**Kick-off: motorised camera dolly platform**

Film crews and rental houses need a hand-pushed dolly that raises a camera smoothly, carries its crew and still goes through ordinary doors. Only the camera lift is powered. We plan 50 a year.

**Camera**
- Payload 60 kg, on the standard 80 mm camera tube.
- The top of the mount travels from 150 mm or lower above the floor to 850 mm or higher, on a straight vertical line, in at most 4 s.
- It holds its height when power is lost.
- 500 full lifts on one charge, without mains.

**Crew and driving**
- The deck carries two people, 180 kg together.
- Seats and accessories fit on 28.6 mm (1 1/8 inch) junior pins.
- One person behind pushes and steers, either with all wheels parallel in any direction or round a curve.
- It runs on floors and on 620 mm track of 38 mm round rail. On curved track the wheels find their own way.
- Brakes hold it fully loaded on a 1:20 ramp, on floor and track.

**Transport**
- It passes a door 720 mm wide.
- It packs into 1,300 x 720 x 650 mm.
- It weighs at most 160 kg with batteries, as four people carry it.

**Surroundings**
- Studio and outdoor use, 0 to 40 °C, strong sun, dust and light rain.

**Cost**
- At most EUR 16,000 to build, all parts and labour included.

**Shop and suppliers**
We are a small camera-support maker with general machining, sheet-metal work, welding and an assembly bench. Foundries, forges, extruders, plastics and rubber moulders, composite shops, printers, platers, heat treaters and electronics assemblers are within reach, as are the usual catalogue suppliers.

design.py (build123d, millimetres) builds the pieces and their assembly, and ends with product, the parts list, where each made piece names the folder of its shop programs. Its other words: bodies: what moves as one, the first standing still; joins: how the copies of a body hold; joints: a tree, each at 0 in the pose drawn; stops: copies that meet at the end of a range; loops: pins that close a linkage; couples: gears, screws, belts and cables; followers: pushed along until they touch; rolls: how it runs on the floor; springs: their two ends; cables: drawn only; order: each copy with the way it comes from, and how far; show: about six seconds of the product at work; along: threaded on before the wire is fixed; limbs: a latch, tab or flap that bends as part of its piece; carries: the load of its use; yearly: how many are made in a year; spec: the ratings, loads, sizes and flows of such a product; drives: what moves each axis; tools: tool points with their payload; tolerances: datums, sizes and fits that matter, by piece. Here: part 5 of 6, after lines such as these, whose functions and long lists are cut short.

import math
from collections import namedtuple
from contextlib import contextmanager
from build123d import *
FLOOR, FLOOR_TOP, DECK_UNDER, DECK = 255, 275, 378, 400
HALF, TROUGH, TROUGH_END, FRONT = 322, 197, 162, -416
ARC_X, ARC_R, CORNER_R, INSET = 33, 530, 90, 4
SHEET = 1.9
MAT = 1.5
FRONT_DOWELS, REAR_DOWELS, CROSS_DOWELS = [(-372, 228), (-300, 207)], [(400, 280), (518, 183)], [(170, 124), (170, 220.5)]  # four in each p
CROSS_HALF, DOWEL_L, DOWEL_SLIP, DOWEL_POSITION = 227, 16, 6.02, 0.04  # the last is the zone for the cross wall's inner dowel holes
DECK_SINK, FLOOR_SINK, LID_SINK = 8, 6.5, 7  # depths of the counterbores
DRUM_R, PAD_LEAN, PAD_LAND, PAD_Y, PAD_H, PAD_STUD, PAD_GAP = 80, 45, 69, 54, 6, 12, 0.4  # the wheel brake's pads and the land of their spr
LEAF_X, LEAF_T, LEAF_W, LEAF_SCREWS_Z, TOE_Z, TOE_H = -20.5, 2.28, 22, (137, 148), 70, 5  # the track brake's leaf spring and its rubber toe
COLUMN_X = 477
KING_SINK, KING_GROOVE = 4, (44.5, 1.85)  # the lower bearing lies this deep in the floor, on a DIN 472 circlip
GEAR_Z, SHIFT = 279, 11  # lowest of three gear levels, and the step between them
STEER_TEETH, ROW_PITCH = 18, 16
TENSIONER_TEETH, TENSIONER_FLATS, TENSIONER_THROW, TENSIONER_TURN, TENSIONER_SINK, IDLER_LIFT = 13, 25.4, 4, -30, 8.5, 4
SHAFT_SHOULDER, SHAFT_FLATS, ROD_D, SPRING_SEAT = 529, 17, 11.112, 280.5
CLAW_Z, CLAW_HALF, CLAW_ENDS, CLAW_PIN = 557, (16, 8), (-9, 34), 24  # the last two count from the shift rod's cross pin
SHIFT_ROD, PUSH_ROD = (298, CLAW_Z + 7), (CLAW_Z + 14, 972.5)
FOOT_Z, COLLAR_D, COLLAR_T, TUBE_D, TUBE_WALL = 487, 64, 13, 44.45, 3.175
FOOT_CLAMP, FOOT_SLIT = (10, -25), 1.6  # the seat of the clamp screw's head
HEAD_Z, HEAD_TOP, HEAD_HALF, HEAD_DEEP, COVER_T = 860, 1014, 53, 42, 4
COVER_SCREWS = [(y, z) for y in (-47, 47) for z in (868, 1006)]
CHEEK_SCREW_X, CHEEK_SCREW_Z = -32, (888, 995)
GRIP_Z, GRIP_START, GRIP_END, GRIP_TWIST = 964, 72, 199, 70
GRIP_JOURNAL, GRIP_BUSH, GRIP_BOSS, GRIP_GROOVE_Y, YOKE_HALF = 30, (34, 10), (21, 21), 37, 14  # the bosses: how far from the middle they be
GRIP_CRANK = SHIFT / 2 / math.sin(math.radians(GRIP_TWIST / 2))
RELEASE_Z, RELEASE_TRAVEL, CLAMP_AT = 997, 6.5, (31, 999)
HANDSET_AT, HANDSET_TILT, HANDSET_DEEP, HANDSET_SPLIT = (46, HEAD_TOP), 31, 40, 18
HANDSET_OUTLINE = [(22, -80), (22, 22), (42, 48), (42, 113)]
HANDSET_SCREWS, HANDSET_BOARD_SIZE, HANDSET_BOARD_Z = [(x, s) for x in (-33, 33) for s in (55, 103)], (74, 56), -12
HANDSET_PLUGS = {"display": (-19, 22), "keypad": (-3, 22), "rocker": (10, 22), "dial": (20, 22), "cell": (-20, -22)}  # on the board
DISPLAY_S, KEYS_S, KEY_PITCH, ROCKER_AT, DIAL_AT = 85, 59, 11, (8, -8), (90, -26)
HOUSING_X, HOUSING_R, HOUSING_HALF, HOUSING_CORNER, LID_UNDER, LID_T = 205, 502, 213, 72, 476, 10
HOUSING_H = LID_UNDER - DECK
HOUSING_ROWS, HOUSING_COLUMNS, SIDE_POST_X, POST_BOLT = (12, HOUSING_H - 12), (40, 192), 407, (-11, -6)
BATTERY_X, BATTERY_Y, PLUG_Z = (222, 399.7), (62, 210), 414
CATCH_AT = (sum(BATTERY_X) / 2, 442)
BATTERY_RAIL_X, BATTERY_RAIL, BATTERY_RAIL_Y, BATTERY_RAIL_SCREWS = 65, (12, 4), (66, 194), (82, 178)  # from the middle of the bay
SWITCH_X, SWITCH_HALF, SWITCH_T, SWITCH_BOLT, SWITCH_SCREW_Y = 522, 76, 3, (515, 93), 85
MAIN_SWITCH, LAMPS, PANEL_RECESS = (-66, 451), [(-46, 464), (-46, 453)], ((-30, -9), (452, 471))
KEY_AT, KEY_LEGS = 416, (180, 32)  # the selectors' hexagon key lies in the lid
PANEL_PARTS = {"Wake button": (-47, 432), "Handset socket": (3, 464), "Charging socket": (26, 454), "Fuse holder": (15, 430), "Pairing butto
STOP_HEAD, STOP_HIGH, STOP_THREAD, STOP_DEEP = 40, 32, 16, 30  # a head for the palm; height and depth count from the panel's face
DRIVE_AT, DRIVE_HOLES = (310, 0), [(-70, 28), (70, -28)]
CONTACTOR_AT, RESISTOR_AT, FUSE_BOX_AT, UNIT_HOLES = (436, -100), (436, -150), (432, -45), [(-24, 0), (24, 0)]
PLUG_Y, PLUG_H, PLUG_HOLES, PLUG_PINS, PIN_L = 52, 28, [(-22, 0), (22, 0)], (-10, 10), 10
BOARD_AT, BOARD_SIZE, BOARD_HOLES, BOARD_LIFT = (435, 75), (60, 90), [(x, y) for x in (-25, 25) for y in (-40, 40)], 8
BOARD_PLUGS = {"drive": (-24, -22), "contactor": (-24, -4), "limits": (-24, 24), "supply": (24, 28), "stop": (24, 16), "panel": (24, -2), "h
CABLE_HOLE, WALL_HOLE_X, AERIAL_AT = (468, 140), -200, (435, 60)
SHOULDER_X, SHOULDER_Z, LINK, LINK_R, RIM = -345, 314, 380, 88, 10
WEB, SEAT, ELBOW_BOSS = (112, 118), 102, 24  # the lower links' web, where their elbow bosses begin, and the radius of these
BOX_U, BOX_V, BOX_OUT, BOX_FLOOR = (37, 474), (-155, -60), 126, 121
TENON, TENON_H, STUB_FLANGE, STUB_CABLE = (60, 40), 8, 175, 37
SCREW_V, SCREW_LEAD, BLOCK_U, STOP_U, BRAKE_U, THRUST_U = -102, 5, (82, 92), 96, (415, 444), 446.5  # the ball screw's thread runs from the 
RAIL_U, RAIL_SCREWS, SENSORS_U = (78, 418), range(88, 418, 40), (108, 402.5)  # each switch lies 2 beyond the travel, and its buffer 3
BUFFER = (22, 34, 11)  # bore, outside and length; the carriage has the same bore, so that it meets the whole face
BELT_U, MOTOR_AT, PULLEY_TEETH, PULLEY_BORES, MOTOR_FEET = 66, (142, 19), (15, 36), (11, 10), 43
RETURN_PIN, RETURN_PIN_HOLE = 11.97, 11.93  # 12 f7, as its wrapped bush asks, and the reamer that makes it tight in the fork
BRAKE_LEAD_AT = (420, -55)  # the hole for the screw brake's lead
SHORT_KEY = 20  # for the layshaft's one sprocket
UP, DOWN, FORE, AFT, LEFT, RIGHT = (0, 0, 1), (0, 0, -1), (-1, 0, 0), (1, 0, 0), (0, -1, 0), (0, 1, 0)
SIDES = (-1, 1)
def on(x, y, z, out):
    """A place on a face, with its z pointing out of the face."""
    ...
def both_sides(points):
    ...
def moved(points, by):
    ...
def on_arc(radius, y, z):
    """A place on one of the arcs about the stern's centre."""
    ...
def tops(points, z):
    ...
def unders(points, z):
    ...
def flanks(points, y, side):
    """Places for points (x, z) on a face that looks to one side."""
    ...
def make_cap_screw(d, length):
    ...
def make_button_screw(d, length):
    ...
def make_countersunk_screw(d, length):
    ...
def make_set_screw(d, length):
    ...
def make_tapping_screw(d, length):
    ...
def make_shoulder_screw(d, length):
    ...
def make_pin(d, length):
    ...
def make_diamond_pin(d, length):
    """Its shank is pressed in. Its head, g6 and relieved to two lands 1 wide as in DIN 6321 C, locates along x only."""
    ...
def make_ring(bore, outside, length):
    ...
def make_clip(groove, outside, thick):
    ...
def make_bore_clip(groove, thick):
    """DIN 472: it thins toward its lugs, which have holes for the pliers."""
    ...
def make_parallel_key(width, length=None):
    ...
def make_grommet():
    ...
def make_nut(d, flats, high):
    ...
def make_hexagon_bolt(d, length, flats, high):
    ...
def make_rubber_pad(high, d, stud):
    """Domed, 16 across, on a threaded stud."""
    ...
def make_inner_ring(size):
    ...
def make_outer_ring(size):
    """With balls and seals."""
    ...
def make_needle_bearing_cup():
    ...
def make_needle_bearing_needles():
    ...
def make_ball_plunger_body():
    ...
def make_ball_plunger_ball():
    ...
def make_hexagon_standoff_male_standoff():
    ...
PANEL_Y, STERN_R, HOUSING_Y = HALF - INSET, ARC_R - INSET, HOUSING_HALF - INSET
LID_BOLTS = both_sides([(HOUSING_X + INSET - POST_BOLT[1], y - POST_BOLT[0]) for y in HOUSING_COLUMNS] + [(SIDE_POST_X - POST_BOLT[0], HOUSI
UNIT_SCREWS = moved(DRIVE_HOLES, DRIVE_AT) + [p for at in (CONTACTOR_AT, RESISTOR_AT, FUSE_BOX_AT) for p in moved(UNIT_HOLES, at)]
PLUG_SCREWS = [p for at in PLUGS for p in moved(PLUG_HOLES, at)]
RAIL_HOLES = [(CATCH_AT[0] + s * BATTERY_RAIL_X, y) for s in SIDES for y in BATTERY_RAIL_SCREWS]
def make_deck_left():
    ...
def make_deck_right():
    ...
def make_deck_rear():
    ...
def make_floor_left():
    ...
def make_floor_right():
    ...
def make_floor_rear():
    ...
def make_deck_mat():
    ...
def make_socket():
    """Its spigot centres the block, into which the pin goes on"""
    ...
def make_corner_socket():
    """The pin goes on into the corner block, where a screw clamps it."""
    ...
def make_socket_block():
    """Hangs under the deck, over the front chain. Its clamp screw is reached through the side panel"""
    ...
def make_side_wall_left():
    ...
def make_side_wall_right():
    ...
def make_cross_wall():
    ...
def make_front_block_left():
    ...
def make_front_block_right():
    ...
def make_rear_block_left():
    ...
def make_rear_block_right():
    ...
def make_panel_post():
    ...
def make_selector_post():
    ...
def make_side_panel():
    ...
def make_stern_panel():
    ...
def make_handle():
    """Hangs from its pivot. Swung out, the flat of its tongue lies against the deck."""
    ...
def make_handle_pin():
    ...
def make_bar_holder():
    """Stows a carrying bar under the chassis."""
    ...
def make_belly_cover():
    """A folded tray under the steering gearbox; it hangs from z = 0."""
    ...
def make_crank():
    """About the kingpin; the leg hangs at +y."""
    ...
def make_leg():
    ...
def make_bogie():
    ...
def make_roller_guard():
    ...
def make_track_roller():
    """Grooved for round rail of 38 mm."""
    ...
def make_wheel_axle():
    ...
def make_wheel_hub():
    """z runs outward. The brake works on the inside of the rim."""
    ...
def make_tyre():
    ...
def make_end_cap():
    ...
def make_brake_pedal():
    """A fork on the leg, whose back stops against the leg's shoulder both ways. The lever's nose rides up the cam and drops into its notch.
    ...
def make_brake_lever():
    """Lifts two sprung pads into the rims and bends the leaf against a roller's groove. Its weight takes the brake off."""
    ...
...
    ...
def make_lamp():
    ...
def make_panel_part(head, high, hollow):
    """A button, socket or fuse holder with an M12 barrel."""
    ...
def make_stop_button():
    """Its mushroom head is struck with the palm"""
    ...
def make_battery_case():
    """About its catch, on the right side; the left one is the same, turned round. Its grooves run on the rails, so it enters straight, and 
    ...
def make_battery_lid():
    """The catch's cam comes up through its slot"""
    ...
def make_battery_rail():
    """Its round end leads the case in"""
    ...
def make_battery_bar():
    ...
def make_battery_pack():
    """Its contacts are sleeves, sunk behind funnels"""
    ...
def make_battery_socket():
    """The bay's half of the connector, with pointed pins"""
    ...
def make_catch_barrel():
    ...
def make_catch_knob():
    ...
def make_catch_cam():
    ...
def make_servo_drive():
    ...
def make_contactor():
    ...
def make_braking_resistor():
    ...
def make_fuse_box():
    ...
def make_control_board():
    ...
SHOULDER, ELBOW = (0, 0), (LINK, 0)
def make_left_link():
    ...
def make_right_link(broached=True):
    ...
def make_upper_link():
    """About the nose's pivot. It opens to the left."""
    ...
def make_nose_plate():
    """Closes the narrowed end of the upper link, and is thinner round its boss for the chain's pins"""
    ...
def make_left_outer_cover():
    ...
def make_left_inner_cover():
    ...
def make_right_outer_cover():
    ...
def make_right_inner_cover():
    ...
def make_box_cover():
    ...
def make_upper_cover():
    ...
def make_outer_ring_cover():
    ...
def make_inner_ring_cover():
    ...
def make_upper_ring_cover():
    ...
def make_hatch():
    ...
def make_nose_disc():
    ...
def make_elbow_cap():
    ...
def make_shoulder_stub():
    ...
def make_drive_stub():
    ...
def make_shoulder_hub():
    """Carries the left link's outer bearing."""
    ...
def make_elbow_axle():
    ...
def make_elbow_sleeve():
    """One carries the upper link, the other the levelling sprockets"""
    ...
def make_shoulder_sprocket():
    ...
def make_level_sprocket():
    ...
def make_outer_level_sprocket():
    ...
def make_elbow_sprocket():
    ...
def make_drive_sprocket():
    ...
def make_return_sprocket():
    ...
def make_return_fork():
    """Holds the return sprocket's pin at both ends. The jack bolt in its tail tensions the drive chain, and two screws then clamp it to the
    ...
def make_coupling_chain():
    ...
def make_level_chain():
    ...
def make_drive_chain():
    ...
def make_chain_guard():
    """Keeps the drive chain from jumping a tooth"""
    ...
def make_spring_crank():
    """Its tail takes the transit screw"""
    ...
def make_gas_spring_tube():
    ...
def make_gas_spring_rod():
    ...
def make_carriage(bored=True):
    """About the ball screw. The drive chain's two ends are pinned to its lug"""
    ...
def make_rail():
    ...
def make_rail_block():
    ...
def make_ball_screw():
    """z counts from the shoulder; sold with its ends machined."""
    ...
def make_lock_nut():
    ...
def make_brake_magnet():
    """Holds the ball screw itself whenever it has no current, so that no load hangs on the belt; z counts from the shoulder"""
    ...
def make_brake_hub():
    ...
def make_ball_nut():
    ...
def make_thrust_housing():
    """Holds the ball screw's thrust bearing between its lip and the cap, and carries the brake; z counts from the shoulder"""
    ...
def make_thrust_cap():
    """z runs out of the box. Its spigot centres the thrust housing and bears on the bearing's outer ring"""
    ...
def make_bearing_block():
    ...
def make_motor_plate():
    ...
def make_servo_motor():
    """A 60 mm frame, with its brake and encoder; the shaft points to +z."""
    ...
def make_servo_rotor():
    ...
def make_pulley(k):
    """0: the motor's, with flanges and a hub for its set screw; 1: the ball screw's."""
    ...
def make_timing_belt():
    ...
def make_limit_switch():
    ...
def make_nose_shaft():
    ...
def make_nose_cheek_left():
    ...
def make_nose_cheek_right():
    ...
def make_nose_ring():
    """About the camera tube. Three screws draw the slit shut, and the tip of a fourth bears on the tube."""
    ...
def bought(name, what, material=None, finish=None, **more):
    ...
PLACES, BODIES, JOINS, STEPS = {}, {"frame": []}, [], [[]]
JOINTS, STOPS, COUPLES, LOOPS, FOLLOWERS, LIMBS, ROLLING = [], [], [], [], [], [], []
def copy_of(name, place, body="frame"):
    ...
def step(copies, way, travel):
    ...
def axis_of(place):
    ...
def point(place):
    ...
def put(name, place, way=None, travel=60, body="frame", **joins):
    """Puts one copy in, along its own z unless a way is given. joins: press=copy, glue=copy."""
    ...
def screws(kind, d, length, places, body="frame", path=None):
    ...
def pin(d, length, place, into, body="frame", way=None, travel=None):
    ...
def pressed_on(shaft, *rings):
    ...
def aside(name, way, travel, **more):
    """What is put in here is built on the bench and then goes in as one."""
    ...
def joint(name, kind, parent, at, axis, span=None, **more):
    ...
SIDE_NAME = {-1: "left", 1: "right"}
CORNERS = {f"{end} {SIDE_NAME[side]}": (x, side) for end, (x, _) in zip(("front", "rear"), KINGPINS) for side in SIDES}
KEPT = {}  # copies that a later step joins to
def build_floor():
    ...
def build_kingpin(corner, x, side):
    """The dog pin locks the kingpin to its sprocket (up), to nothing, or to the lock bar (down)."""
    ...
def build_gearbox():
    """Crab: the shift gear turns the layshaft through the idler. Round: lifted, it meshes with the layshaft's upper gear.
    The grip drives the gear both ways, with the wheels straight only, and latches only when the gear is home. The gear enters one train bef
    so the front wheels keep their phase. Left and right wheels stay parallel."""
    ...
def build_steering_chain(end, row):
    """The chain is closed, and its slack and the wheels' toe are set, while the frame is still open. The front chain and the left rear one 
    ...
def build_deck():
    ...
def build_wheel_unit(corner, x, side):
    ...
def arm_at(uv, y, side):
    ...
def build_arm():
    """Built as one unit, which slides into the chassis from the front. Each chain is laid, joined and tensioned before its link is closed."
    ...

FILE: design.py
def build_housing():
    for name, at in (("Servo drive", DRIVE_AT), ("Contactor", CONTACTOR_AT), ("Braking resistor", RESISTOR_AT), ("Fuse box", FUSE_BOX_AT)):
        put(name, Pos(*at, DECK))
    for side in SIDES:
        put("Battery socket", Pos(CATCH_AT[0], side * PLUG_Y, DECK) * Rot(0, 0, 90 - 90 * side))
        step([copy_of("Battery rail", Pos(CATCH_AT[0] + s * BATTERY_RAIL_X, 0, DECK) * Rot(0, 0, 90 - 90 * side)) for s in SIDES], UP, 10)
    screws("Cap", 4, 12, tops(UNIT_SCREWS + PLUG_SCREWS, DECK + 4))
    screws("Countersunk", 4, 12, tops(both_sides(RAIL_HOLES), DECK + BATTERY_RAIL[1]))
    step([copy_of("Standoff", at) for at in tops(moved(BOARD_HOLES, BOARD_AT), DECK)], UP, 10)
    put("Control board", Pos(*BOARD_AT, DECK + BOARD_LIFT))
    screws("Cap", 3, 6, tops(moved(BOARD_HOLES, BOARD_AT), DECK + BOARD_LIFT + 1.6))
    with aside("switch panel", UP, 90):
        panel = put("Switch panel", Pos(0, 0, DECK))
        for name, (y, z) in PANEL_PARTS.items():
            put(name, on(SWITCH_X, y, z, AFT), travel=35)
            put("Stop nut" if name == "Stop button" else "Panel nut", on(SWITCH_X - SWITCH_T, y, z, FORE), travel=35)
        for name, (y, z) in [("Main switch", MAIN_SWITCH)] + [("Lamp", at) for at in LAMPS]:
            put(name, on(SWITCH_X, y, z, AFT), travel=20, press=panel)
    for side in SIDES:
        middle = Pos(0, 0, DECK + HOUSING_H / 2) * Rot(90 - 90 * side, 0, 0) * Pos(0, 0, -HOUSING_H / 2)
        step([copy_of("Housing post", middle * Pos(HOUSING_X + INSET, y) * Rot(0, 0, 90) * Pos(0, 0, HOUSING_H) * Rot(0, 180, 0)) for y in HOUSING_COLUMNS]
             + [copy_of("Housing post", middle * Pos(SIDE_POST_X, HOUSING_Y, HOUSING_H) * Rot(0, 180, 0))], UP, 90)
        put("Housing corner", middle, (0.5, side * 0.866, 0), 30)
        screws("Button", 4, 10, [middle * p * Pos(0, 0, SHEET) for z in HOUSING_ROWS for p in (on(SIDE_POST_X, HOUSING_Y, z, RIGHT), on_arc(PANEL_R, SWITCH_SCREW_Y, z))])
    put("Housing front", Location(Plane((HOUSING_X + INSET, 0, DECK), x_dir=LEFT, z_dir=FORE)), travel=10)
    screws("Button", 4, 10, [on(HOUSING_X + INSET - SHEET, side * y, DECK + z, FORE) for side in SIDES for y in HOUSING_COLUMNS for z in HOUSING_ROWS])
    for side, name in SIDE_NAME.items():
        battery, catch, at = f"{name} battery", f"{name} catch", Pos(CATCH_AT[0], 0, DECK) * Rot(0, 0, 90 - 90 * side)
        face = at * on(0, BATTERY_Y[1], CATCH_AT[1] - DECK, RIGHT) * Rot(0, 0, 180)
        with aside(battery, (0, side, 0), 170):
            case = put("Battery case", at, body=battery)
            put("Battery bar", at * Pos(0, BATTERY_Y[1] + 6.35 / 2, 5), (0, side, 0), 10, battery, glue=case)
            barrel, knob = copy_of("Catch barrel", face, battery), copy_of("Catch knob", face, catch)
            step([barrel, knob], face, 25)
            put("Catch nut", face * Pos(0, 0, -BATTERY_FACE) * Rot(180, 0, 0), travel=15, body=battery)
            cam = face * Pos(0, 0, CAM_Y - BATTERY_Y[1])
            put("Catch cam", cam, (0, -side, 0), 10, catch)
            put("Cam washer", cam * Rot(180, 0, 0), travel=10, body=catch)
            screws("Button", 4, 8, [cam * Rot(180, 0, 0) * Pos(0, 0, 1)], catch)
            put("Battery pack", at, UP, 80, battery, glue=case)
            put("Battery lid", at * Pos(0, 0, BATTERY_RIM), UP, 15, battery)
            screws("Countersunk", 3, 8, [at * p for p in tops(BATTERY_SCREWS, BATTERY_H)], battery)
        joint(battery, "slide", "frame", face, (0, side, 0), (0, 170), comes_out=True, after={catch: 90})
        joint(catch, "hinge", battery, face, (0, side, 0), (0, 90), holds_by=[barrel, knob])
    with aside("lid", UP, 90):
        lid = put("Housing lid", Pos(0, 0, LID_UNDER))
        put("Lid bush", Pos(COLUMN_X, 0, LID_UNDER), press=lid)
        put("Key sleeve", Pos(KEY_AT, 0, LID_UNDER), DOWN, 10, glue=lid)
        for side in SIDES:
            mat = put("Lid mat", Pos(0, 0, LID_UNDER + LID_T - MAT / 2) * Rot(90 - 90 * side, 0, 0) * Pos(0, 0, -MAT / 2), UP, 10, glue=lid)
        put("Aerial", on(*AERIAL_AT, LID_UNDER + LID_T - MAT, DOWN), travel=15, glue=mat)
    screws("Cap", 5, 90, tops(LID_BOLTS, LID_UNDER + LID_T - LID_SINK))
    put("Hexagon key", Pos(KEY_AT, 0, LID_UNDER + LID_T - 3.2), UP, 40, rests=lid)

def build_column():
    """To take the column off, in crab and with the wheels straight: loosen the clamp screw, lift the foot off the flats, and give it a quarter turn."""
    axis = Pos(COLUMN_X, 0)
    head = axis * Pos(0, 0, HEAD_Z)
    foot = put("Column foot", axis * Pos(0, 0, FOOT_Z), UP, 90, "column", clamp=KEPT["column"])
    screws("Cap", 6, 25, [axis * on(*FOOT_CLAMP, FOOT_Z + COLLAR_T / 2, AFT)], "column")
    cross_pin = pin(6, 20, axis * on(-10, 0, CLAW_Z, AFT), KEPT["shift rod"], "shift")
    with aside("column", UP, 80, turn={"at": point(head), "axis": list(UP), "angle": 90}):
        housing = put("Head", head, body="column")
        for side in SIDES:
            for y in (BAR_END, HEAD_HALF - GRIP_BUSH[1]):
                put("Grip bush", axis * on(0, side * y, GRIP_Z, (0, side, 0)), travel=40, body="column", press=housing)
        collar = put("Column collar", head, DOWN, 10, "column")
        screws("Countersunk", 4, 20, [head * p for p in unders(HEAD_SCREWS, -COLLAR_T)], "column")
        tube = put("Column tube", axis * Pos(0, 0, FOOT_Z + COLLAR_T), DOWN, 50, "column", glue=collar)
        yoke = put("Shift yoke", axis * Pos(0, 0, YOKE_Z), FORE, 80, "push rod")
        with aside("push rod", DOWN, 500):
            rod = put("Push rod", axis * Pos(0, 0, PUSH_ROD[0]), body="push rod")
            claw = put("Rod claw", axis * Pos(0, 0, CLAW_Z), DOWN, 25, "push rod")
            pressed_on(rod, pin(6, 32, axis * on(-16, 0, CLAW_Z + CLAW_PIN, AFT), claw, "push rod"))
        pressed_on(rod, pin(6, 40, axis * on(PLUG_FACE + 41, 0, YOKE_Z, FORE), yoke, "push rod", travel=60))
    JOINS.append([foot, tube, "glue"])
    for side, body in ((-1, "column"), (1, "mode grip")):
        at = axis * on(0, 0, GRIP_Z, (0, side, 0)) * Rot(0, 0, 180 - GRIP_TWIST / 2)
        with aside(f"{SIDE_NAME[side]} grip", at, 60):
            bar = put("Grip bar", at, body=body)
            put("Grip", at * Pos(0, 0, GRIP_START), travel=130, body=body, press=bar)
            put("End cap", at * Pos(0, 0, GRIP_END), travel=10, body=body)
            screws("Countersunk", 8, 20, [at * Pos(0, 0, GRIP_END + 6)], body)
            if side > 0:
                crank_pin = at * Pos(GRIP_CRANK, 0, BAR_END - CRANK_PIN_OUT + 20) * Rot(180, 0, 0)
                pin(6, 20, crank_pin, bar, body)
        tip = axis * on(2.02 - GRIP_JOURNAL / 2 - 0.1 * (side > 0), side * GRIP_GROOVE_Y, GRIP_Z, FORE)
        screws("Set", 5, 12, [tip * Pos(0, 0, 12)], "column", [[-30, 0, 0]])  # the cover keeps it from backing out
    at = axis * on(0, 0, RELEASE_Z, RIGHT)
    KEPT["spring"] = put("Release spring", at * Pos(0, 0, 20), FORE, 60, "column")
    button = put("Release button", at, LEFT, 110, "release")
    screws("Set", 4, 12, [axis * on(0, RELEASE_STOP, RELEASE_Z + 4.6 + 12, UP)], "column")
    put("Head cover", head, FORE, 20, "column")
    screws("Countersunk", 4, 12, [axis * on(-HEAD_DEEP, y, z, FORE) for y, z in COVER_SCREWS], "column")
    screws("Countersunk", 4, 20, [axis * p for side in SIDES for p in flanks([(CHEEK_SCREW_X, z) for z in CHEEK_SCREW_Z], side * HEAD_HALF, side)], "column")
    joint("release", "slide", "column", at, RIGHT, (0, RELEASE_TRAVEL))
    joint("mode grip", "hinge", "column", axis * Pos(0, HEAD_HALF, GRIP_Z), RIGHT, (0, GRIP_TWIST), after={"release": RELEASE_TRAVEL}, holds_by=[button, yoke])
    joint("push rod", "slide", "column", axis * Pos(0, 0, HEAD_Z), UP, (0, SHIFT))
    LOOPS.append({"between": ["push rod", "mode grip"], "type": "slot", "along": list(AFT), "at": point(crank_pin * Pos(0, 0, 20 - CRANK_PIN_OUT / 2)), "axis": list(RIGHT)})
    FOLLOWERS.append({"joint": "shift", "between": [cross_pin, claw], "pushed": True})


HANDSET_BOARD = Pos(COLUMN_X, 0) * HANDSET * Pos(0, HANDSET_BOARD_S, HANDSET_BOARD_Z + 1.6) * Rot(180, 0, 0)


def build_handset():
    at = Pos(COLUMN_X, 0) * HANDSET
    front, back = axis_of(at), axis_of(at * Rot(180, 0, 0))
    pivot, dial = at * Pos(0, *ROCKER_AT), at * on(HANDSET_OUTLINE[-1][0] - 3, *DIAL_AT, AFT)
    with aside("handset", UP, 90):
        face = put("Handset face", at, body="column")
        put("Display", at * Pos(0, DISPLAY_S, -3), back, 30, "column", glue=face)
        put("Keypad", at * Pos(0, KEYS_S, -3), back, 30, "column", glue=face)
        case = copy_of("Rocker case", pivot, "column")
        step([case, copy_of("Rocker", pivot, "lift rocker")], back, 40)
        JOINS.append([case, face, "glue"])
        put("Handset board", HANDSET_BOARD, back, 30, "column")
        with aside("handset back", back, 30):
            shell = put("Handset back", at, body="column")
            encoder = [copy_of("Encoder case", dial, "column"), copy_of("Encoder shaft", dial, "speed dial")]
            step(encoder, LEFT, 20)
            put("Encoder nut", dial * Pos(0, 0, 3), travel=20, body="column")
            put("Speed dial", dial * Pos(0, 0, 6.6), travel=15, body="speed dial")
            screws("Set", 3, 10, [dial * on(2.98 + 10, 0, 6.6 + DIAL_SCREW_Z, AFT)], "speed dial")
            put("Handset cell", at * Pos(0, HANDSET_BOARD_S, 3 - HANDSET_DEEP), front, 30, "column", glue=shell)
            put("Aerial", at * Pos(0, HANDSET_AERIAL_S, 3 - HANDSET_DEEP), front, 30, "column", glue=shell)
        bought("Tapping screw 2.9x13", "TAPPING 2.9x13")
        heads = unders(HANDSET_SCREWS, HANDSET_BOARD_Z - 4) + unders([HANDSET_TAIL], -HANDSET_SPLIT - 4)
        step([copy_of("Tapping screw 2.9x13", at * p, "column") for p in heads], back, 40)
    put("Clamp knob", on(COLUMN_X + CLAMP_AT[0], HEAD_HALF + 1, CLAMP_AT[1], RIGHT), travel=35, body="column")
    joint("lift rocker", "hinge", "column", pivot, RIGHT, (-11.5, 11.5), holds_by="hand")  # its own spring centres it
    joint("speed dial", "hinge", "column", dial, RIGHT, holds_by=encoder)


build_floor()
for corner, where in CORNERS.items():
    build_kingpin(corner, *where)
build_gearbox()
for end, row in (("front", -1), ("rear", -1), ("rear", 1)):
    build_steering_chain(end, row)
build_deck()
for corner, where in CORNERS.items():
    build_wheel_unit(corner, *where)
with aside("arm", FORE, 620):
    build_arm()
screws("Cap", 12, 90, [arm_at(SHOULDER, side * 272, side) for side in SIDES])
build_housing()
build_column()
build_handset()


# ---------------------------------------------------------------- Cables; none is shown

# 48 V 14 A, 19 A for a second: two 24 V batteries in series, slow 16 A fuse, contactor, servo drive (motor; encoder; braking resistor).
# 24 V 1 A, from the drive's brake output: the motor's brake and, looped on from it, the ball screw's. Both close when the stop button or the supply drops out.
# 24 V 4 A, twice: from the charging socket through a 5 A fuse to each battery's charging input, whose diode keeps the socket dead.
# 48 V 0.3 A: from the fuse through the main switch to the control board.
# 24 V 0.3 A, made on the board: both limit switches (read by the board and by the drive's own limit inputs), lamps, and the stop button's two channels, which the controller reads.
# One feeds the contactor's coil, the other a self-holding relay in the drive's torque-off line; after a stop, only the wake button sets that relay again.
# 3.3 V 0.3 A, made on the board: controller and radio, buttons, CAN to the drive and to the handset socket.
# 5 V 0.3 A, made on the board: the handset socket, whose lead runs, charges and talks to the handset through its USB-C socket.
# 3.7 V 0.2 A: the handset's cell feeds its controller, which switches display, rocker, dial and bus off when idle, and wakes on a key.
# The lift runs only while the rocker is held over, and stops at the handset's stop key or when its signal is lost.
CABLES = []
RED, BLACK_CORE, GREY, ORANGE = "#c0281e rubber", "black rubber", "#808080 rubber", "#e07020 rubber"


def cable(d, finish, *runs):
    """runs: (body, corner, corner, ...). Each corner is rounded to three and a half diameters."""
    corners = [(body, Vector(p)) for body, *points in runs for p in points]
    ways = [(b - a).normalized() for (_, a), (_, b) in zip(corners, corners[1:])]
    through = [(*corners[0], ways[0])]
    for (body, at), before, after in zip(corners[1:], ways, ways[1:]):
        back = 3.5 * d * math.tan(math.radians(before.get_angle(after)) / 2)
        through += [(body, at - before * back, before), (body, at + after * back, after)]
    through.append((*corners[-1], ways[-1]))
    CABLES.append({"d": d, "finish": finish, "through": [[body, [round(c, 2) for c in at], [round(c, 3) for c in way]] for body, at, way in through]})


def tail(name, dy=0):
    y, z = PANEL_PARTS[name]
    return SWITCH_X - 20, y + dy, z


def plug(name, high, dy=0):
    """Comes down on one of the control board's plugs."""
    x, y = moved([BOARD_PLUGS[name]], BOARD_AT)[0]
    return (x, y + dy, high), (x, y + dy, DECK + BOARD_LIFT + 8)


def in_arm(*points):
    return [(SHOULDER_X + u, y, SHOULDER_Z + v) for u, y, v in points]


def to_the_arm(hole, high, notch, y):
    """Down through the deck, along the right box, through the wall and the notch in the stub's flange, and three quarters round the stub."""
    down, z, r, u, v = moved([hole], CABLE_HOLE)[0], SHOULDER_Z + high, 55, STUB_CABLE + notch[0], notch[1]
    return ("frame", (*down, 445), (*down, z), (350, 238, z), (WALL_HOLE_X + 5, 238, z), (WALL_HOLE_X + 5, TROUGH - 7, z),
            *in_arm((u, TROUGH - 4 - notch[0], v), (u, y, v), (u, y, r), (-r, y, r))), ("shoulder", *in_arm((-r, y, -r)))


def lay_cables():
    (left, right), socket, coil = (CATCH_AT[0] + x for x in PLUG_PINS), DECK + PLUG_H, DECK + 46
    cable(4, RED, ("frame", (left, -48, socket), (left, -48, 455), (left, 48, 455), (left, 48, socket)))
    cable(4, RED, ("frame", (right, 48, socket), (right, 48, 464), (425, 19, 464), (455, 19, 430), tail("Fuse holder", 3)))
    cable(4, RED, ("frame", (505, 10, 430), (505, -18, 430), (475, -60, 466), (446, -100, 466), (446, -100, coil)))
    cable(4, RED, ("frame", (426, -100, coil), (426, -100, 466), (426, -40, 466), (405, -18, 425), (375, -18, 425)))
    cable(4, BLACK_CORE, ("frame", (right, -48, socket), (right, -48, 456), (360, -28, 456), (360, -28, DECK + 36)))
    cable(3, GREY, ("frame", (375, -30, 412), (408, -30, 412), (408, -125, 432), (432, -150, 432), (432, -150, DECK + 16)))
    for side in SIDES:
        (x, y), top = FUSE_BOX_AT, DECK + 20
        cable(3, GREY, ("frame", tail("Charging socket", 1.5 * side), (x + 12 - 2 * side, 26 + 1.5 * side, 454), (x + 12 - 2 * side, y, 454), (x + 12 - 2 * side, y, top)))
        cable(3, GREY, ("frame", (x - 14, y + 5 * side, top), (x - 14, y + 5 * side, 471), (right - 6, 54 * side, 471), (right - 6, 54 * side, socket)))
    cable(1.2, BLACK_CORE, ("frame", (*AERIAL_AT, LID_UNDER + LID_T - MAT - 0.5), (*AERIAL_AT, DECK + BOARD_LIFT + 4.8)))
    cable(2, RED, ("frame", (505, 15, 435), (505, 15, 443), (496, -30, 443), (496, MAIN_SWITCH[0], 448), (SWITCH_X - 14, MAIN_SWITCH[0], 448)))
    cable(2, RED, ("frame", (SWITCH_X - 14, MAIN_SWITCH[0], 456), (485, MAIN_SWITCH[0], 456), (452, -30, 472), (452, 70, 472), *plug("supply", 460, -1.2)))
    cable(2, BLACK_CORE, ("frame", (350, -28, DECK + 36), (350, -28, 448), (410, 20, 452), *plug("supply", 452, 1.2)))
    cable(3, GREY, ("frame", (375, 4, 425), (398, 4, 425), *plug("drive", 435)))
    cable(3, GREY, ("frame", (CONTACTOR_AT[0], CONTACTOR_AT[1] + 18, 438), (CONTACTOR_AT[0], -20, 438), *plug("contactor", 444)))
    cable(3, GREY, ("frame", (SWITCH_X - STOP_DEEP, *PANEL_PARTS["Stop button"]), (478, *PANEL_PARTS["Stop button"]), *plug("stop", 438)))
    cable(2, GREY, ("frame", tail("Pairing button"), (494, -16, 418), (494, 60, 418), *plug("panel", 430, 6.25)))
    cable(2, GREY, ("frame", tail("Wake button"), (456, -47, 432), (448, 30, 440), *plug("panel", 440, -6.25)))
    for k, (y, z) in enumerate(LAMPS):
        for pole, finish in zip(SIDES, (RED, BLACK_CORE)):
            x, high = 460 - 4 * k, 461 - 7 * k + 1.5 * pole
            cable(1.2, finish, ("frame", (SWITCH_X - 12, y, z + 1.5 * pole), (x, y, z + 1.5 * pole), (x, 40, high), *plug("panel", high, 2.5 - 5 * k + 1.25 * pole)))
    cable(2, GREY, ("frame", tail("Handset socket"), (494, 3, 464), (494, 40, 464), *plug("handset", 464)))
    for d, finish, start, hole, high, notch, y, u in ((6.5, ORANGE, (375, 18, 425), (5, -4), -6.3, (0, -1.8), 143, 215), (5, "#30a050 rubber", (375, 28, 425), (0, 0), -0.3, (6, -1.8), 151, 246)):
        chassis, link = to_the_arm(hole, high, notch, y)
        cable(d, finish, ("frame", start, (400 - d, start[1], 425), (425, 90 + d, 445)), chassis, link, ("shoulder", *in_arm((u, y, -38), (u, y, MOTOR_AT[1] - 27 - 2.8 * (u < 232)))))
    (u, v), y = BRAKE_LEAD_AT, 135
    cable(3, ORANGE, ("shoulder", *in_arm((BLOCK_U[1] + 168, y, 5), (285, y, 5), (310, y, -27), (390, y, -27), (u, y, v), (u, 101, v), (u + 8, 100, SCREW_V + 21.4))))
    inside = (WEB[0] + BOX_FLOOR) / 2
    for k, ending in enumerate(([(SENSORS_U[0], SCREW_V + 14)], [(122, -128), (SENSORS_U[1], -128), (SENSORS_U[1], SCREW_V - 14)])):
        chassis, link = to_the_arm((-3.3 - 2.5 * k, 2.7 + 2 * k), 4 + 3.3 * k, (3.5 * k, 3.3), 163 + 3.5 * k)
        u = ending[0][0]
        cable(3, GREY, ("frame", *plug("limits", 445, 4 * k - 2)[::-1]), chassis, link, ("shoulder", *in_arm((u, 163 + 3.5 * k, -52), (u, inside, -59), *[(a, inside, b) for a, b in ending])))
    handset = lambda *points: ("column", *[(Pos(COLUMN_X, 0) * HANDSET * Pos(*p)).position for p in points])
    socket = lambda name, deep: [(HANDSET_PLUGS[name][0], HANDSET_BOARD_S - HANDSET_PLUGS[name][1], z) for z in (deep, HANDSET_BOARD_Z - 6)]
    cable(1, GREY, handset((-19, 70, -6.5), (-19, 45, -8), (-19, 45, -25), *socket("display", -25)))
    cable(1, GREY, handset((-3, KEYS_S - 6, -5), (-3, 45, -5), (-3, 45, -25), *socket("keypad", -25)))
    cable(1, GREY, handset((6, ROCKER_AT[0] + 26, -12), (6, 41, -12), (10, 41, -25), *socket("rocker", -25)))
    cable(1, GREY, handset((33, *DIAL_AT), (20, *DIAL_AT), *socket("dial", DIAL_AT[1])))
    cable(1, BLACK_CORE, handset((6, HANDSET_AERIAL_S, 3.5 - HANDSET_DEEP), (6, HANDSET_AERIAL_S, -28), (6, HANDSET_BOARD_S, -28), (6, HANDSET_BOARD_S, HANDSET_BOARD_Z - 3.2)))
    for pole, finish in zip(SIDES, (RED, BLACK_CORE)):
        cable(1.2, finish, handset(*[(x + pole, s, z) for x, s, z in [(-20, HANDSET_BOARD_S + 17, -33), *socket("cell", -33)]]))


lay_cables()


def dowel_positions(x, face, *depths):
    """The holes for the cross wall's inner dowels, from the face that seats and from each other."""
    y = CROSS_DOWELS[0][1]
    holes = [[x, side * y, z] for z in depths for side in SIDES]
    return {"general": "ISO 2768-mK", "datums": [[x, 0, face], *holes[:2]], "features": [{"at": at, "position": DOWEL_POSITION} for at in holes]}


def copies(name, piece):
    return [place * piece for place in PLACES[name]]


if __name__ == "__main__":
    assembly = Compound(children=[
        *copies("Floor rear", make_floor_rear()),  # Floor rear
        *copies("Cross wall", make_cross_wall()),  # Cross wall
        *copies("Floor left", make_floor_left()),  # Floor left
        *copies("Side wall left", make_side_wall_left()),  # Side wall left
        *copies("Front block left", make_front_block_left()),  # Front block left
        *copies("Rear block left", make_rear_block_left()),  # Rear block left
        *copies("Floor right", make_floor_right()),  # Floor right
        *copies("Side wall right", make_side_wall_right()),  # Side wall right
        *copies("Front block right", make_front_block_right()),  # Front block right
        *copies("Rear block right", make_rear_block_right()),  # Rear block right
        *copies("Panel post", make_panel_post()),  # Panel post
        *copies("Selector post", make_selector_post()),  # Selector post
        *copies("Bar holder", make_bar_holder()),  # Bar holder
        *copies("Kingpin", make_kingpin()),  # Kingpin
        *copies("Lock bar", make_lock_bar()),  # Lock bar
        *copies("Selector", make_selector()),  # Selector
        *copies("Dog collar", make_dog_collar()),  # Dog collar
        *copies("Kingpin sprocket", make_kingpin_sprocket()),  # Kingpin sprocket
        *copies("Idler gear", make_idler_gear()),  # Idler gear
        *copies("Layshaft", make_layshaft()),  # Layshaft
        *copies("Steering sprocket", make_steering_sprocket()),  # Steering sprocket
        *copies("Steering gear", make_steering_gear()),  # Steering gear
        *copies("Shift gear", make_shift_gear()),  # Shift gear
        *copies("Gate post", make_gate_post()),  # Gate post
        *copies("Steering shaft", make_steering_shaft()),  # Steering shaft
        *copies("Shift rod", make_shift_rod()),  # Shift rod
        *copies("Deck rear", make_deck_rear()),  # Deck rear
        *copies("Tensioner", make_tensioner()),  # Tensioner
        *copies("Deck left", make_deck_left()),  # Deck left
        *copies("Socket", make_socket()),  # Socket
        *copies("Socket block", make_socket_block()),  # Socket block
        *copies("Corner socket", make_corner_socket()),  # Corner socket
        *copies("Deck right", make_deck_right()),  # Deck right
        *copies("Deck mat", make_deck_mat()),  # Deck mat
        *copies("Side panel", make_side_panel()),  # Side panel
        *copies("Handle", make_handle()),  # Handle
        *copies("Stern panel", make_stern_panel()),  # Stern panel
        *copies("Belly cover", make_belly_cover()),  # Belly cover
        *copies("Leg", make_leg()),  # Leg
        *copies("Crank", make_crank()),  # Crank
        *copies("Brake pedal", make_brake_pedal()),  # Brake pedal
        *copies("Brake lever", make_brake_lever()),  # Brake lever
        *copies("Brake leaf", make_brake_leaf()),  # Brake leaf
        *copies("Pad spring", make_pad_spring()),  # Pad spring
        *copies("Bogie", make_bogie()),  # Bogie
        *copies("Track roller", make_track_roller()),  # Track roller
        *copies("Roller guard", make_roller_guard()),  # Roller guard
        *copies("Wheel axle", make_wheel_axle()),  # Wheel axle
        *copies("Wheel hub", make_wheel_hub()),  # Wheel hub
        *copies("Tyre", make_tyre()),  # Tyre
        *copies("End cap", make_end_cap()),  # End cap
        *copies("Right link", make_right_link()),  # Right link
        *copies("Carriage", make_carriage()),  # Carriage
        *copies("Bearing block", make_bearing_block()),  # Bearing block
        *copies("Thrust housing", make_thrust_housing()),  # Thrust housing
        *copies("Thrust cap", make_thrust_cap()),  # Thrust cap
        *copies("Motor plate", make_motor_plate()),  # Motor plate
        *copies("Return sprocket", make_return_sprocket()),  # Return sprocket
        *copies("Return fork", make_return_fork()),  # Return fork
        *copies("Chain guard", make_chain_guard()),  # Chain guard
        *copies("Outer ring cover", make_outer_ring_cover()),  # Outer ring cover
        *copies("Shoulder stub", make_shoulder_stub()),  # Shoulder stub
        *copies("Drive stub", make_drive_stub()),  # Drive stub
        *copies("Shoulder hub", make_shoulder_hub()),  # Shoulder hub
        *copies("Right outer cover", make_right_outer_cover()),  # Right outer cover
        *copies("Box cover", make_box_cover()),  # Box cover
        *copies("Shoulder sprocket", make_shoulder_sprocket()),  # Shoulder sprocket
        *copies("Inner ring cover", make_inner_ring_cover()),  # Inner ring cover
        *copies("Right inner cover", make_right_inner_cover()),  # Right inner cover
        *copies("Elbow axle", make_elbow_axle()),  # Elbow axle
        *copies("Upper link", make_upper_link()),  # Upper link
        *copies("Upper ring cover", make_upper_ring_cover()),  # Upper ring cover
        *copies("Upper cover", make_upper_cover()),  # Upper cover
        *copies("Elbow sleeve", make_elbow_sleeve()),  # Elbow sleeve
        *copies("Elbow sprocket", make_elbow_sprocket()),  # Elbow sprocket
        *copies("Drive sprocket", make_drive_sprocket()),  # Drive sprocket
        *copies("Nose shaft", make_nose_shaft()),  # Nose shaft
        *copies("Level sprocket", make_level_sprocket()),  # Level sprocket
        *copies("Outer level sprocket", make_outer_level_sprocket()),  # Outer level sprocket
        *copies("Nose plate", make_nose_plate()),  # Nose plate
        *copies("Nose cheek left", make_nose_cheek_left()),  # Nose cheek left
        *copies("Nose disc", make_nose_disc()),  # Nose disc
        *copies("Nose cheek right", make_nose_cheek_right()),  # Nose cheek right
        *copies("Nose ring", make_nose_ring()),  # Nose ring
        *copies("Left link", make_left_link()),  # Left link
        *copies("Left outer cover", make_left_outer_cover()),  # Left outer cover
        *copies("Spring crank", make_spring_crank()),  # Spring crank
        *copies("Left inner cover", make_left_inner_cover()),  # Left inner cover
        *copies("Hatch", make_hatch()),  # Hatch
        *copies("Elbow cap", make_elbow_cap()),  # Elbow cap
        *copies("Control board", make_control_board()),  # Control board
        *copies("Switch panel", make_switch_panel()),  # Switch panel
        *copies("Housing post", make_housing_post()),  # Housing post
        *copies("Housing corner", make_housing_corner()),  # Housing corner
        *copies("Housing front", make_housing_front()),  # Housing front
        *copies("Battery case", make_battery_case()),  # Battery case
        *copies("Battery lid", make_battery_lid()),  # Battery lid
        *copies("Battery rail", make_battery_rail()),  # Battery rail
        *copies("Battery bar", make_battery_bar()),  # Battery bar
        *copies("Catch cam", make_catch_cam()),  # Catch cam
        *copies("Housing lid", make_housing_lid()),  # Housing lid
        *copies("Key sleeve", make_key_sleeve()),  # Key sleeve
        *copies("Lid mat", make_lid_mat()),  # Lid mat
        *copies("Head", make_head()),  # Head
        *copies("Column collar", make_column_collar()),  # Column collar
        *copies("Column tube", make_column_tube()),  # Column tube
        *copies("Column foot", make_column_foot()),  # Column foot
        *copies("Shift yoke", make_shift_yoke()),  # Shift yoke
        *copies("Push rod", make_push_rod()),  # Push rod
        *copies("Rod claw", make_rod_claw()),  # Rod claw
        *copies("Grip bar", make_grip_bar()),  # Grip bar
        *copies("Release button", make_release_button()),  # Release button
        *copies("Head cover", make_head_cover()),  # Head cover
        *copies("Handset face", make_handset_face()),  # Handset face
        *copies("Handset board", make_handset_board()),  # Handset board
        *copies("Handset back", make_handset_back()),  # Handset back
        *copies("Speed dial", make_speed_dial()),  # Speed dial
        *copies("Grommet", make_grommet()),  # Grommet
        *copies("Handle pin", make_handle_pin()),  # Handle pin
        *copies("Handle washer", make_ring(6.4, 12, 1.6)),  # Handle washer
        *copies("Kingpin circlip", make_clip(19, 24.5, 1.2)),  # Kingpin circlip
        *copies("Bearing circlip", make_bore_clip(KING_GROOVE[0], 1.75)),  # Bearing circlip
        *copies("Selector shim", make_ring(10, 16, 0.5)),  # Selector shim
        *copies("Plunger body", make_ball_plunger_body()),  # Plunger body
        *copies("Plunger ball", make_ball_plunger_ball()),  # Plunger ball
        *copies("E-clip", make_clip(9, 18.5, 1.1)),  # E-clip
        *copies("Sprocket bush", make_ring(14, 16.03, 40)),  # Sprocket bush
        *copies("Shim", make_ring(12, 18, 1)),  # Shim
        *copies("Idler bush", make_ring(12, 14.03, 20)),  # Idler bush
        *copies("Parallel key 8x7", make_parallel_key(8)),  # Parallel key 8x7
        *copies("Short key 8x7", make_parallel_key(8, SHORT_KEY)),  # Short key 8x7
        *copies("Shift spring", make_ring(9, 11, SHIFT_ROD[0] - SPRING_SEAT)),  # Shift spring
        *copies("Idler sprocket", make_idler_sprocket()),  # Idler sprocket
        *copies("Idler ring", make_inner_ring("6000")),  # Idler ring
        *copies("Idler spacer", make_ring(10.2, 15, IDLER_LIFT)),  # Idler spacer
        *copies("Long idler spacer", make_ring(10.2, 15, IDLER_LIFT + ROW_PITCH)),  # Long idler spacer
        *copies("Front chain", make_front_chain()),  # Front chain
        *copies("Rear chain", make_rear_chain()),  # Rear chain
        *copies("Wave washer M8", make_ring(8.4, 16, 0.5)),  # Wave washer M8
        *copies("Brake toe", make_rubber_pad(TOE_H, 4, 6)),  # Brake toe
        *copies("Toe nut", make_nut(4, 7, 3.2)),  # Toe nut
        *copies("Brake pad", make_rubber_pad(PAD_H, 5, PAD_STUD)),  # Brake pad
        *copies("Pad nut", make_nut(5, 8, 2.5)),  # Pad nut
        *copies("Roller spacer", make_ring(12.2, 16, 15)),  # Roller spacer
        *copies("Wheel spacer", make_ring(15.2, 19, 18)),  # Wheel spacer
        *copies("Limit switch", make_limit_switch()),  # Limit switch
        *copies("Rail", make_rail()),  # Rail
        *copies("Rail block", make_rail_block()),  # Rail block
        *copies("Ball screw", make_ball_screw()),  # Ball screw
        *copies("Ball nut", make_ball_nut()),  # Ball nut
        *copies("Lock nut", make_lock_nut()),  # Lock nut
        *copies("Nut spacer", make_ring(12.2, 16, 3)),  # Nut spacer
        *copies("Stop washer", make_ring(13, 37, 3)),  # Stop washer
        *copies("End washer", make_ring(8.4, 21, 4)),  # End washer
        *copies("Brake magnet", make_brake_magnet()),  # Brake magnet
        *copies("Brake hub", make_brake_hub()),  # Brake hub
        *copies("Buffer", make_ring(*BUFFER)),  # Buffer
        *copies("Parallel key 3x3", make_parallel_key(3)),  # Parallel key 3x3
        *copies("Parallel key 4x4", make_parallel_key(4)),  # Parallel key 4x4
        *copies("Parallel key 5x5", make_parallel_key(5)),  # Parallel key 5x5
        *copies("Screw pulley", make_pulley(1)),  # Screw pulley
        *copies("Servo motor", make_servo_motor()),  # Servo motor
        *copies("Servo rotor", make_servo_rotor()),  # Servo rotor
        *copies("Motor pulley", make_pulley(0)),  # Motor pulley
        *copies("Motor washer", make_ring(5.3, 15, 1.2)),  # Motor washer
        *copies("Timing belt", make_timing_belt()),  # Timing belt
        *copies("Return bush", make_ring(12, 14.03, 15)),  # Return bush
        *copies("Return pin", make_pin(RETURN_PIN, 28)),  # Return pin
        *copies("Jack bolt", make_hexagon_bolt(10, 25, 16, 6.4)),  # Jack bolt
        *copies("Jack nut", make_nut(10, 16, 5)),  # Jack nut
        *copies("Drive stub spacer", make_ring(50.2, 58, 30)),  # Drive stub spacer
        *copies("Shoulder stub spacer", make_ring(50.2, 58, 36)),  # Shoulder stub spacer

        *copies("Thrust washer", make_ring(25.2, 56, 2)),  # Thrust washer
        *copies("Needle cup", make_needle_bearing_cup()),  # Needle cup
        *copies("Needles", make_needle_bearing_needles()),  # Needles
        *copies("Coupling chain", make_coupling_chain()),  # Coupling chain
        *copies("Drive chain", make_drive_chain()),  # Drive chain
        *copies("Level chain", make_level_chain()),  # Level chain
        *copies("Gas spring tube", make_gas_spring_tube()),  # Gas spring tube
        *copies("Gas spring rod", make_gas_spring_rod()),  # Gas spring rod
        *copies("Axle washer", make_ring(10.5, 30, 2.5)),  # Axle washer
        *copies("Servo drive", make_servo_drive()),  # Servo drive
        *copies("Contactor", make_contactor()),  # Contactor
        *copies("Braking resistor", make_braking_resistor()),  # Braking resistor
        *copies("Fuse box", make_fuse_box()),  # Fuse box
        *copies("Battery socket", make_battery_socket()),  # Battery socket
        *copies("Standoff", make_hexagon_standoff_male_standoff()),  # Standoff
        *copies("Wake button", make_panel_part(19, 2, 13)),  # Wake button
        *copies("Panel nut", make_nut(12, 18, 6)),  # Panel nut
        *copies("Handset socket", make_panel_part(16, 6, 9)),  # Handset socket
        *copies("Charging socket", make_panel_part(15, 3, 9)),  # Charging socket
        *copies("Fuse holder", make_panel_part(16, 8, 0)),  # Fuse holder
        *copies("Pairing button", make_panel_part(13.5, 3, 0)),  # Pairing button
        *copies("Stop button", make_stop_button()),  # Stop button
        *copies("Stop nut", make_nut(STOP_THREAD, 22, 4)),  # Stop nut
        *copies("Main switch", make_main_switch()),  # Main switch
        *copies("Lamp", make_lamp()),  # Lamp
        *copies("Catch barrel", make_catch_barrel()),  # Catch barrel
        *copies("Catch knob", make_catch_knob()),  # Catch knob
        *copies("Catch nut", make_nut(19, 22, 3)),  # Catch nut
        *copies("Cam washer", make_ring(4.3, 12, 1)),  # Cam washer
        *copies("Battery pack", make_battery_pack()),  # Battery pack
        *copies("Lid bush", make_ring(25, 28.04, 10)),  # Lid bush
        *copies("Hexagon key", make_hexagon_key()),  # Hexagon key
        *copies("Aerial", make_box(46, 7, 0.5)),  # Aerial
        *copies("Grip", make_grip()),  # Grip
        *copies("Grip bush", make_ring(GRIP_JOURNAL, GRIP_BUSH[0] + 0.03, GRIP_BUSH[1])),  # Grip bush
        *copies("Release spring", make_ring(9.4, 11, HEAD_INSIDE - 20)),  # Release spring
        *copies("Display", make_display()),  # Display
        *copies("Keypad", make_keypad()),  # Keypad
        *copies("Rocker case", make_rocker_case()),  # Rocker case
        *copies("Rocker", make_rocker()),  # Rocker
        *copies("Encoder case", make_encoder_case()),  # Encoder case
        *copies("Encoder shaft", make_encoder_shaft()),  # Encoder shaft
        *copies("Encoder nut", make_nut(7, 11, 3.5)),  # Encoder nut
        *copies("Handset cell", make_box(50, 34, 6)),  # Handset cell
        *copies("Clamp knob", make_clamp_knob()),  # Clamp knob
        *copies("Bearing 3201 inner", make_inner_ring("3201")),  # Bearing 3201 inner
        *copies("Bearing 3201 outer", make_outer_ring("3201")),  # Bearing 3201 outer
        *copies("Bearing 3202 inner", make_inner_ring("3202")),  # Bearing 3202 inner
        *copies("Bearing 3202 outer", make_outer_ring("3202")),  # Bearing 3202 outer
        *copies("Bearing 6001 inner", make_inner_ring("6001")),  # Bearing 6001 inner
        *copies("Bearing 6001 outer", make_outer_ring("6001")),  # Bearing 6001 outer
        *copies("Bearing 6002 inner", make_inner_ring("6002")),  # Bearing 6002 inner
        *copies("Bearing 6002 outer", make_outer_ring("6002")),  # Bearing 6002 outer
        *copies("Bearing 6004 inner", make_inner_ring("6004")),  # Bearing 6004 inner
        *copies("Bearing 6004 outer", make_outer_ring("6004")),  # Bearing 6004 outer
        *copies("Bearing 6005 inner", make_inner_ring("6005")),  # Bearing 6005 inner
        *copies("Bearing 6005 outer", make_outer_ring("6005")),  # Bearing 6005 outer
        *copies("Bearing 6010 inner", make_inner_ring("6010")),  # Bearing 6010 inner
        *copies("Bearing 6010 outer", make_outer_ring("6010")),  # Bearing 6010 outer
        *copies("Bearing 6906 inner", make_inner_ring("6906")),  # Bearing 6906 inner
        *copies("Bearing 6906 outer", make_outer_ring("6906")),  # Bearing 6906 outer
        *copies("Button screw M10x30", make_button_screw(10, 30)),  # Button screw M10x30
        *copies("Button screw M10x50", make_button_screw(10, 50)),  # Button screw M10x50
        *copies("Button screw M4x10", make_button_screw(4, 10)),  # Button screw M4x10
        *copies("Button screw M4x8", make_button_screw(4, 8)),  # Button screw M4x8
        *copies("Button screw M6x20", make_button_screw(6, 20)),  # Button screw M6x20
        *copies("Cap screw M10x12", make_cap_screw(10, 12)),  # Cap screw M10x12
        *copies("Cap screw M10x20", make_cap_screw(10, 20)),  # Cap screw M10x20
        *copies("Cap screw M10x45", make_cap_screw(10, 45)),  # Cap screw M10x45
        *copies("Cap screw M12x90", make_cap_screw(12, 90)),  # Cap screw M12x90
        *copies("Cap screw M3x10", make_cap_screw(3, 10)),  # Cap screw M3x10
        *copies("Cap screw M3x20", make_cap_screw(3, 20)),  # Cap screw M3x20
        *copies("Cap screw M3x6", make_cap_screw(3, 6)),  # Cap screw M3x6
        *copies("Cap screw M3x8", make_cap_screw(3, 8)),  # Cap screw M3x8
        *copies("Cap screw M4x12", make_cap_screw(4, 12)),  # Cap screw M4x12
        *copies("Cap screw M4x8", make_cap_screw(4, 8)),  # Cap screw M4x8
        *copies("Cap screw M5x16", make_cap_screw(5, 16)),  # Cap screw M5x16
        *copies("Cap screw M5x25", make_cap_screw(5, 25)),  # Cap screw M5x25
        *copies("Cap screw M5x30", make_cap_screw(5, 30)),  # Cap screw M5x30
        *copies("Cap screw M5x8", make_cap_screw(5, 8)),  # Cap screw M5x8
        *copies("Cap screw M5x90", make_cap_screw(5, 90)),  # Cap screw M5x90
        *copies("Cap screw M6x10", make_cap_screw(6, 10)),  # Cap screw M6x10
        *copies("Cap screw M6x25", make_cap_screw(6, 25)),  # Cap screw M6x25
        *copies("Cap screw M6x30", make_cap_screw(6, 30)),  # Cap screw M6x30
        *copies("Cap screw M8x20", make_cap_screw(8, 20)),  # Cap screw M8x20
        *copies("Cap screw M8x30", make_cap_screw(8, 30)),  # Cap screw M8x30
        *copies("Cap screw M8x35", make_cap_screw(8, 35)),  # Cap screw M8x35
        *copies("Cap screw M8x55", make_cap_screw(8, 55)),  # Cap screw M8x55
        *copies("Countersunk screw M3x14", make_countersunk_screw(3, 14)),  # Countersunk screw M3x14
        *copies("Countersunk screw M3x8", make_countersunk_screw(3, 8)),  # Countersunk screw M3x8
        *copies("Countersunk screw M4x12", make_countersunk_screw(4, 12)),  # Countersunk screw M4x12
        *copies("Countersunk screw M4x16", make_countersunk_screw(4, 16)),  # Countersunk screw M4x16
        *copies("Countersunk screw M4x20", make_countersunk_screw(4, 20)),  # Countersunk screw M4x20
        *copies("Countersunk screw M5x16", make_countersunk_screw(5, 16)),  # Countersunk screw M5x16
        *copies("Countersunk screw M8x20", make_countersunk_screw(8, 20)),  # Countersunk screw M8x20
        *copies("Countersunk screw M8x30", make_countersunk_screw(8, 30)),  # Countersunk screw M8x30
        *copies("Diamond pin", make_diamond_pin(6, DOWEL_L)),  # Diamond pin
        *copies("Pin 12x65", make_pin(12, 65)),  # Pin 12x65
        *copies("Pin 4x12", make_pin(4, 12)),  # Pin 4x12
        *copies("Pin 4x24", make_pin(4, 24)),  # Pin 4x24
        *copies("Pin 6x16", make_pin(6, 16)),  # Pin 6x16
        *copies("Pin 6x20", make_pin(6, 20)),  # Pin 6x20
        *copies("Pin 6x32", make_pin(6, 32)),  # Pin 6x32
        *copies("Pin 6x35", make_pin(6, 35)),  # Pin 6x35
        *copies("Pin 6x40", make_pin(6, 40)),  # Pin 6x40
        *copies("Pin 8x30", make_pin(8, 30)),  # Pin 8x30
        *copies("Pin 8x32", make_pin(8, 32)),  # Pin 8x32
        *copies("Pin 8x55", make_pin(8, 55)),  # Pin 8x55
        *copies("Set screw M10x16", make_set_screw(10, 16)),  # Set screw M10x16
        *copies("Set screw M3x10", make_set_screw(3, 10)),  # Set screw M3x10
        *copies("Set screw M4x12", make_set_screw(4, 12)),  # Set screw M4x12
        *copies("Set screw M4x5", make_set_screw(4, 5)),  # Set screw M4x5
        *copies("Set screw M5x12", make_set_screw(5, 12)),  # Set screw M5x12
        *copies("Set screw M5x6", make_set_screw(5, 6)),  # Set screw M5x6
        *copies("Pivot screw 10x12", make_shoulder_screw(10, 12)),  # Pivot screw 10x12
        *copies("Pivot screw 12x25", make_shoulder_screw(12, 25)),  # Pivot screw 12x25
        *copies("Tapping screw 2.9x13", make_tapping_screw(2.9, 13)),  # Tapping screw 2.9x13
    ])
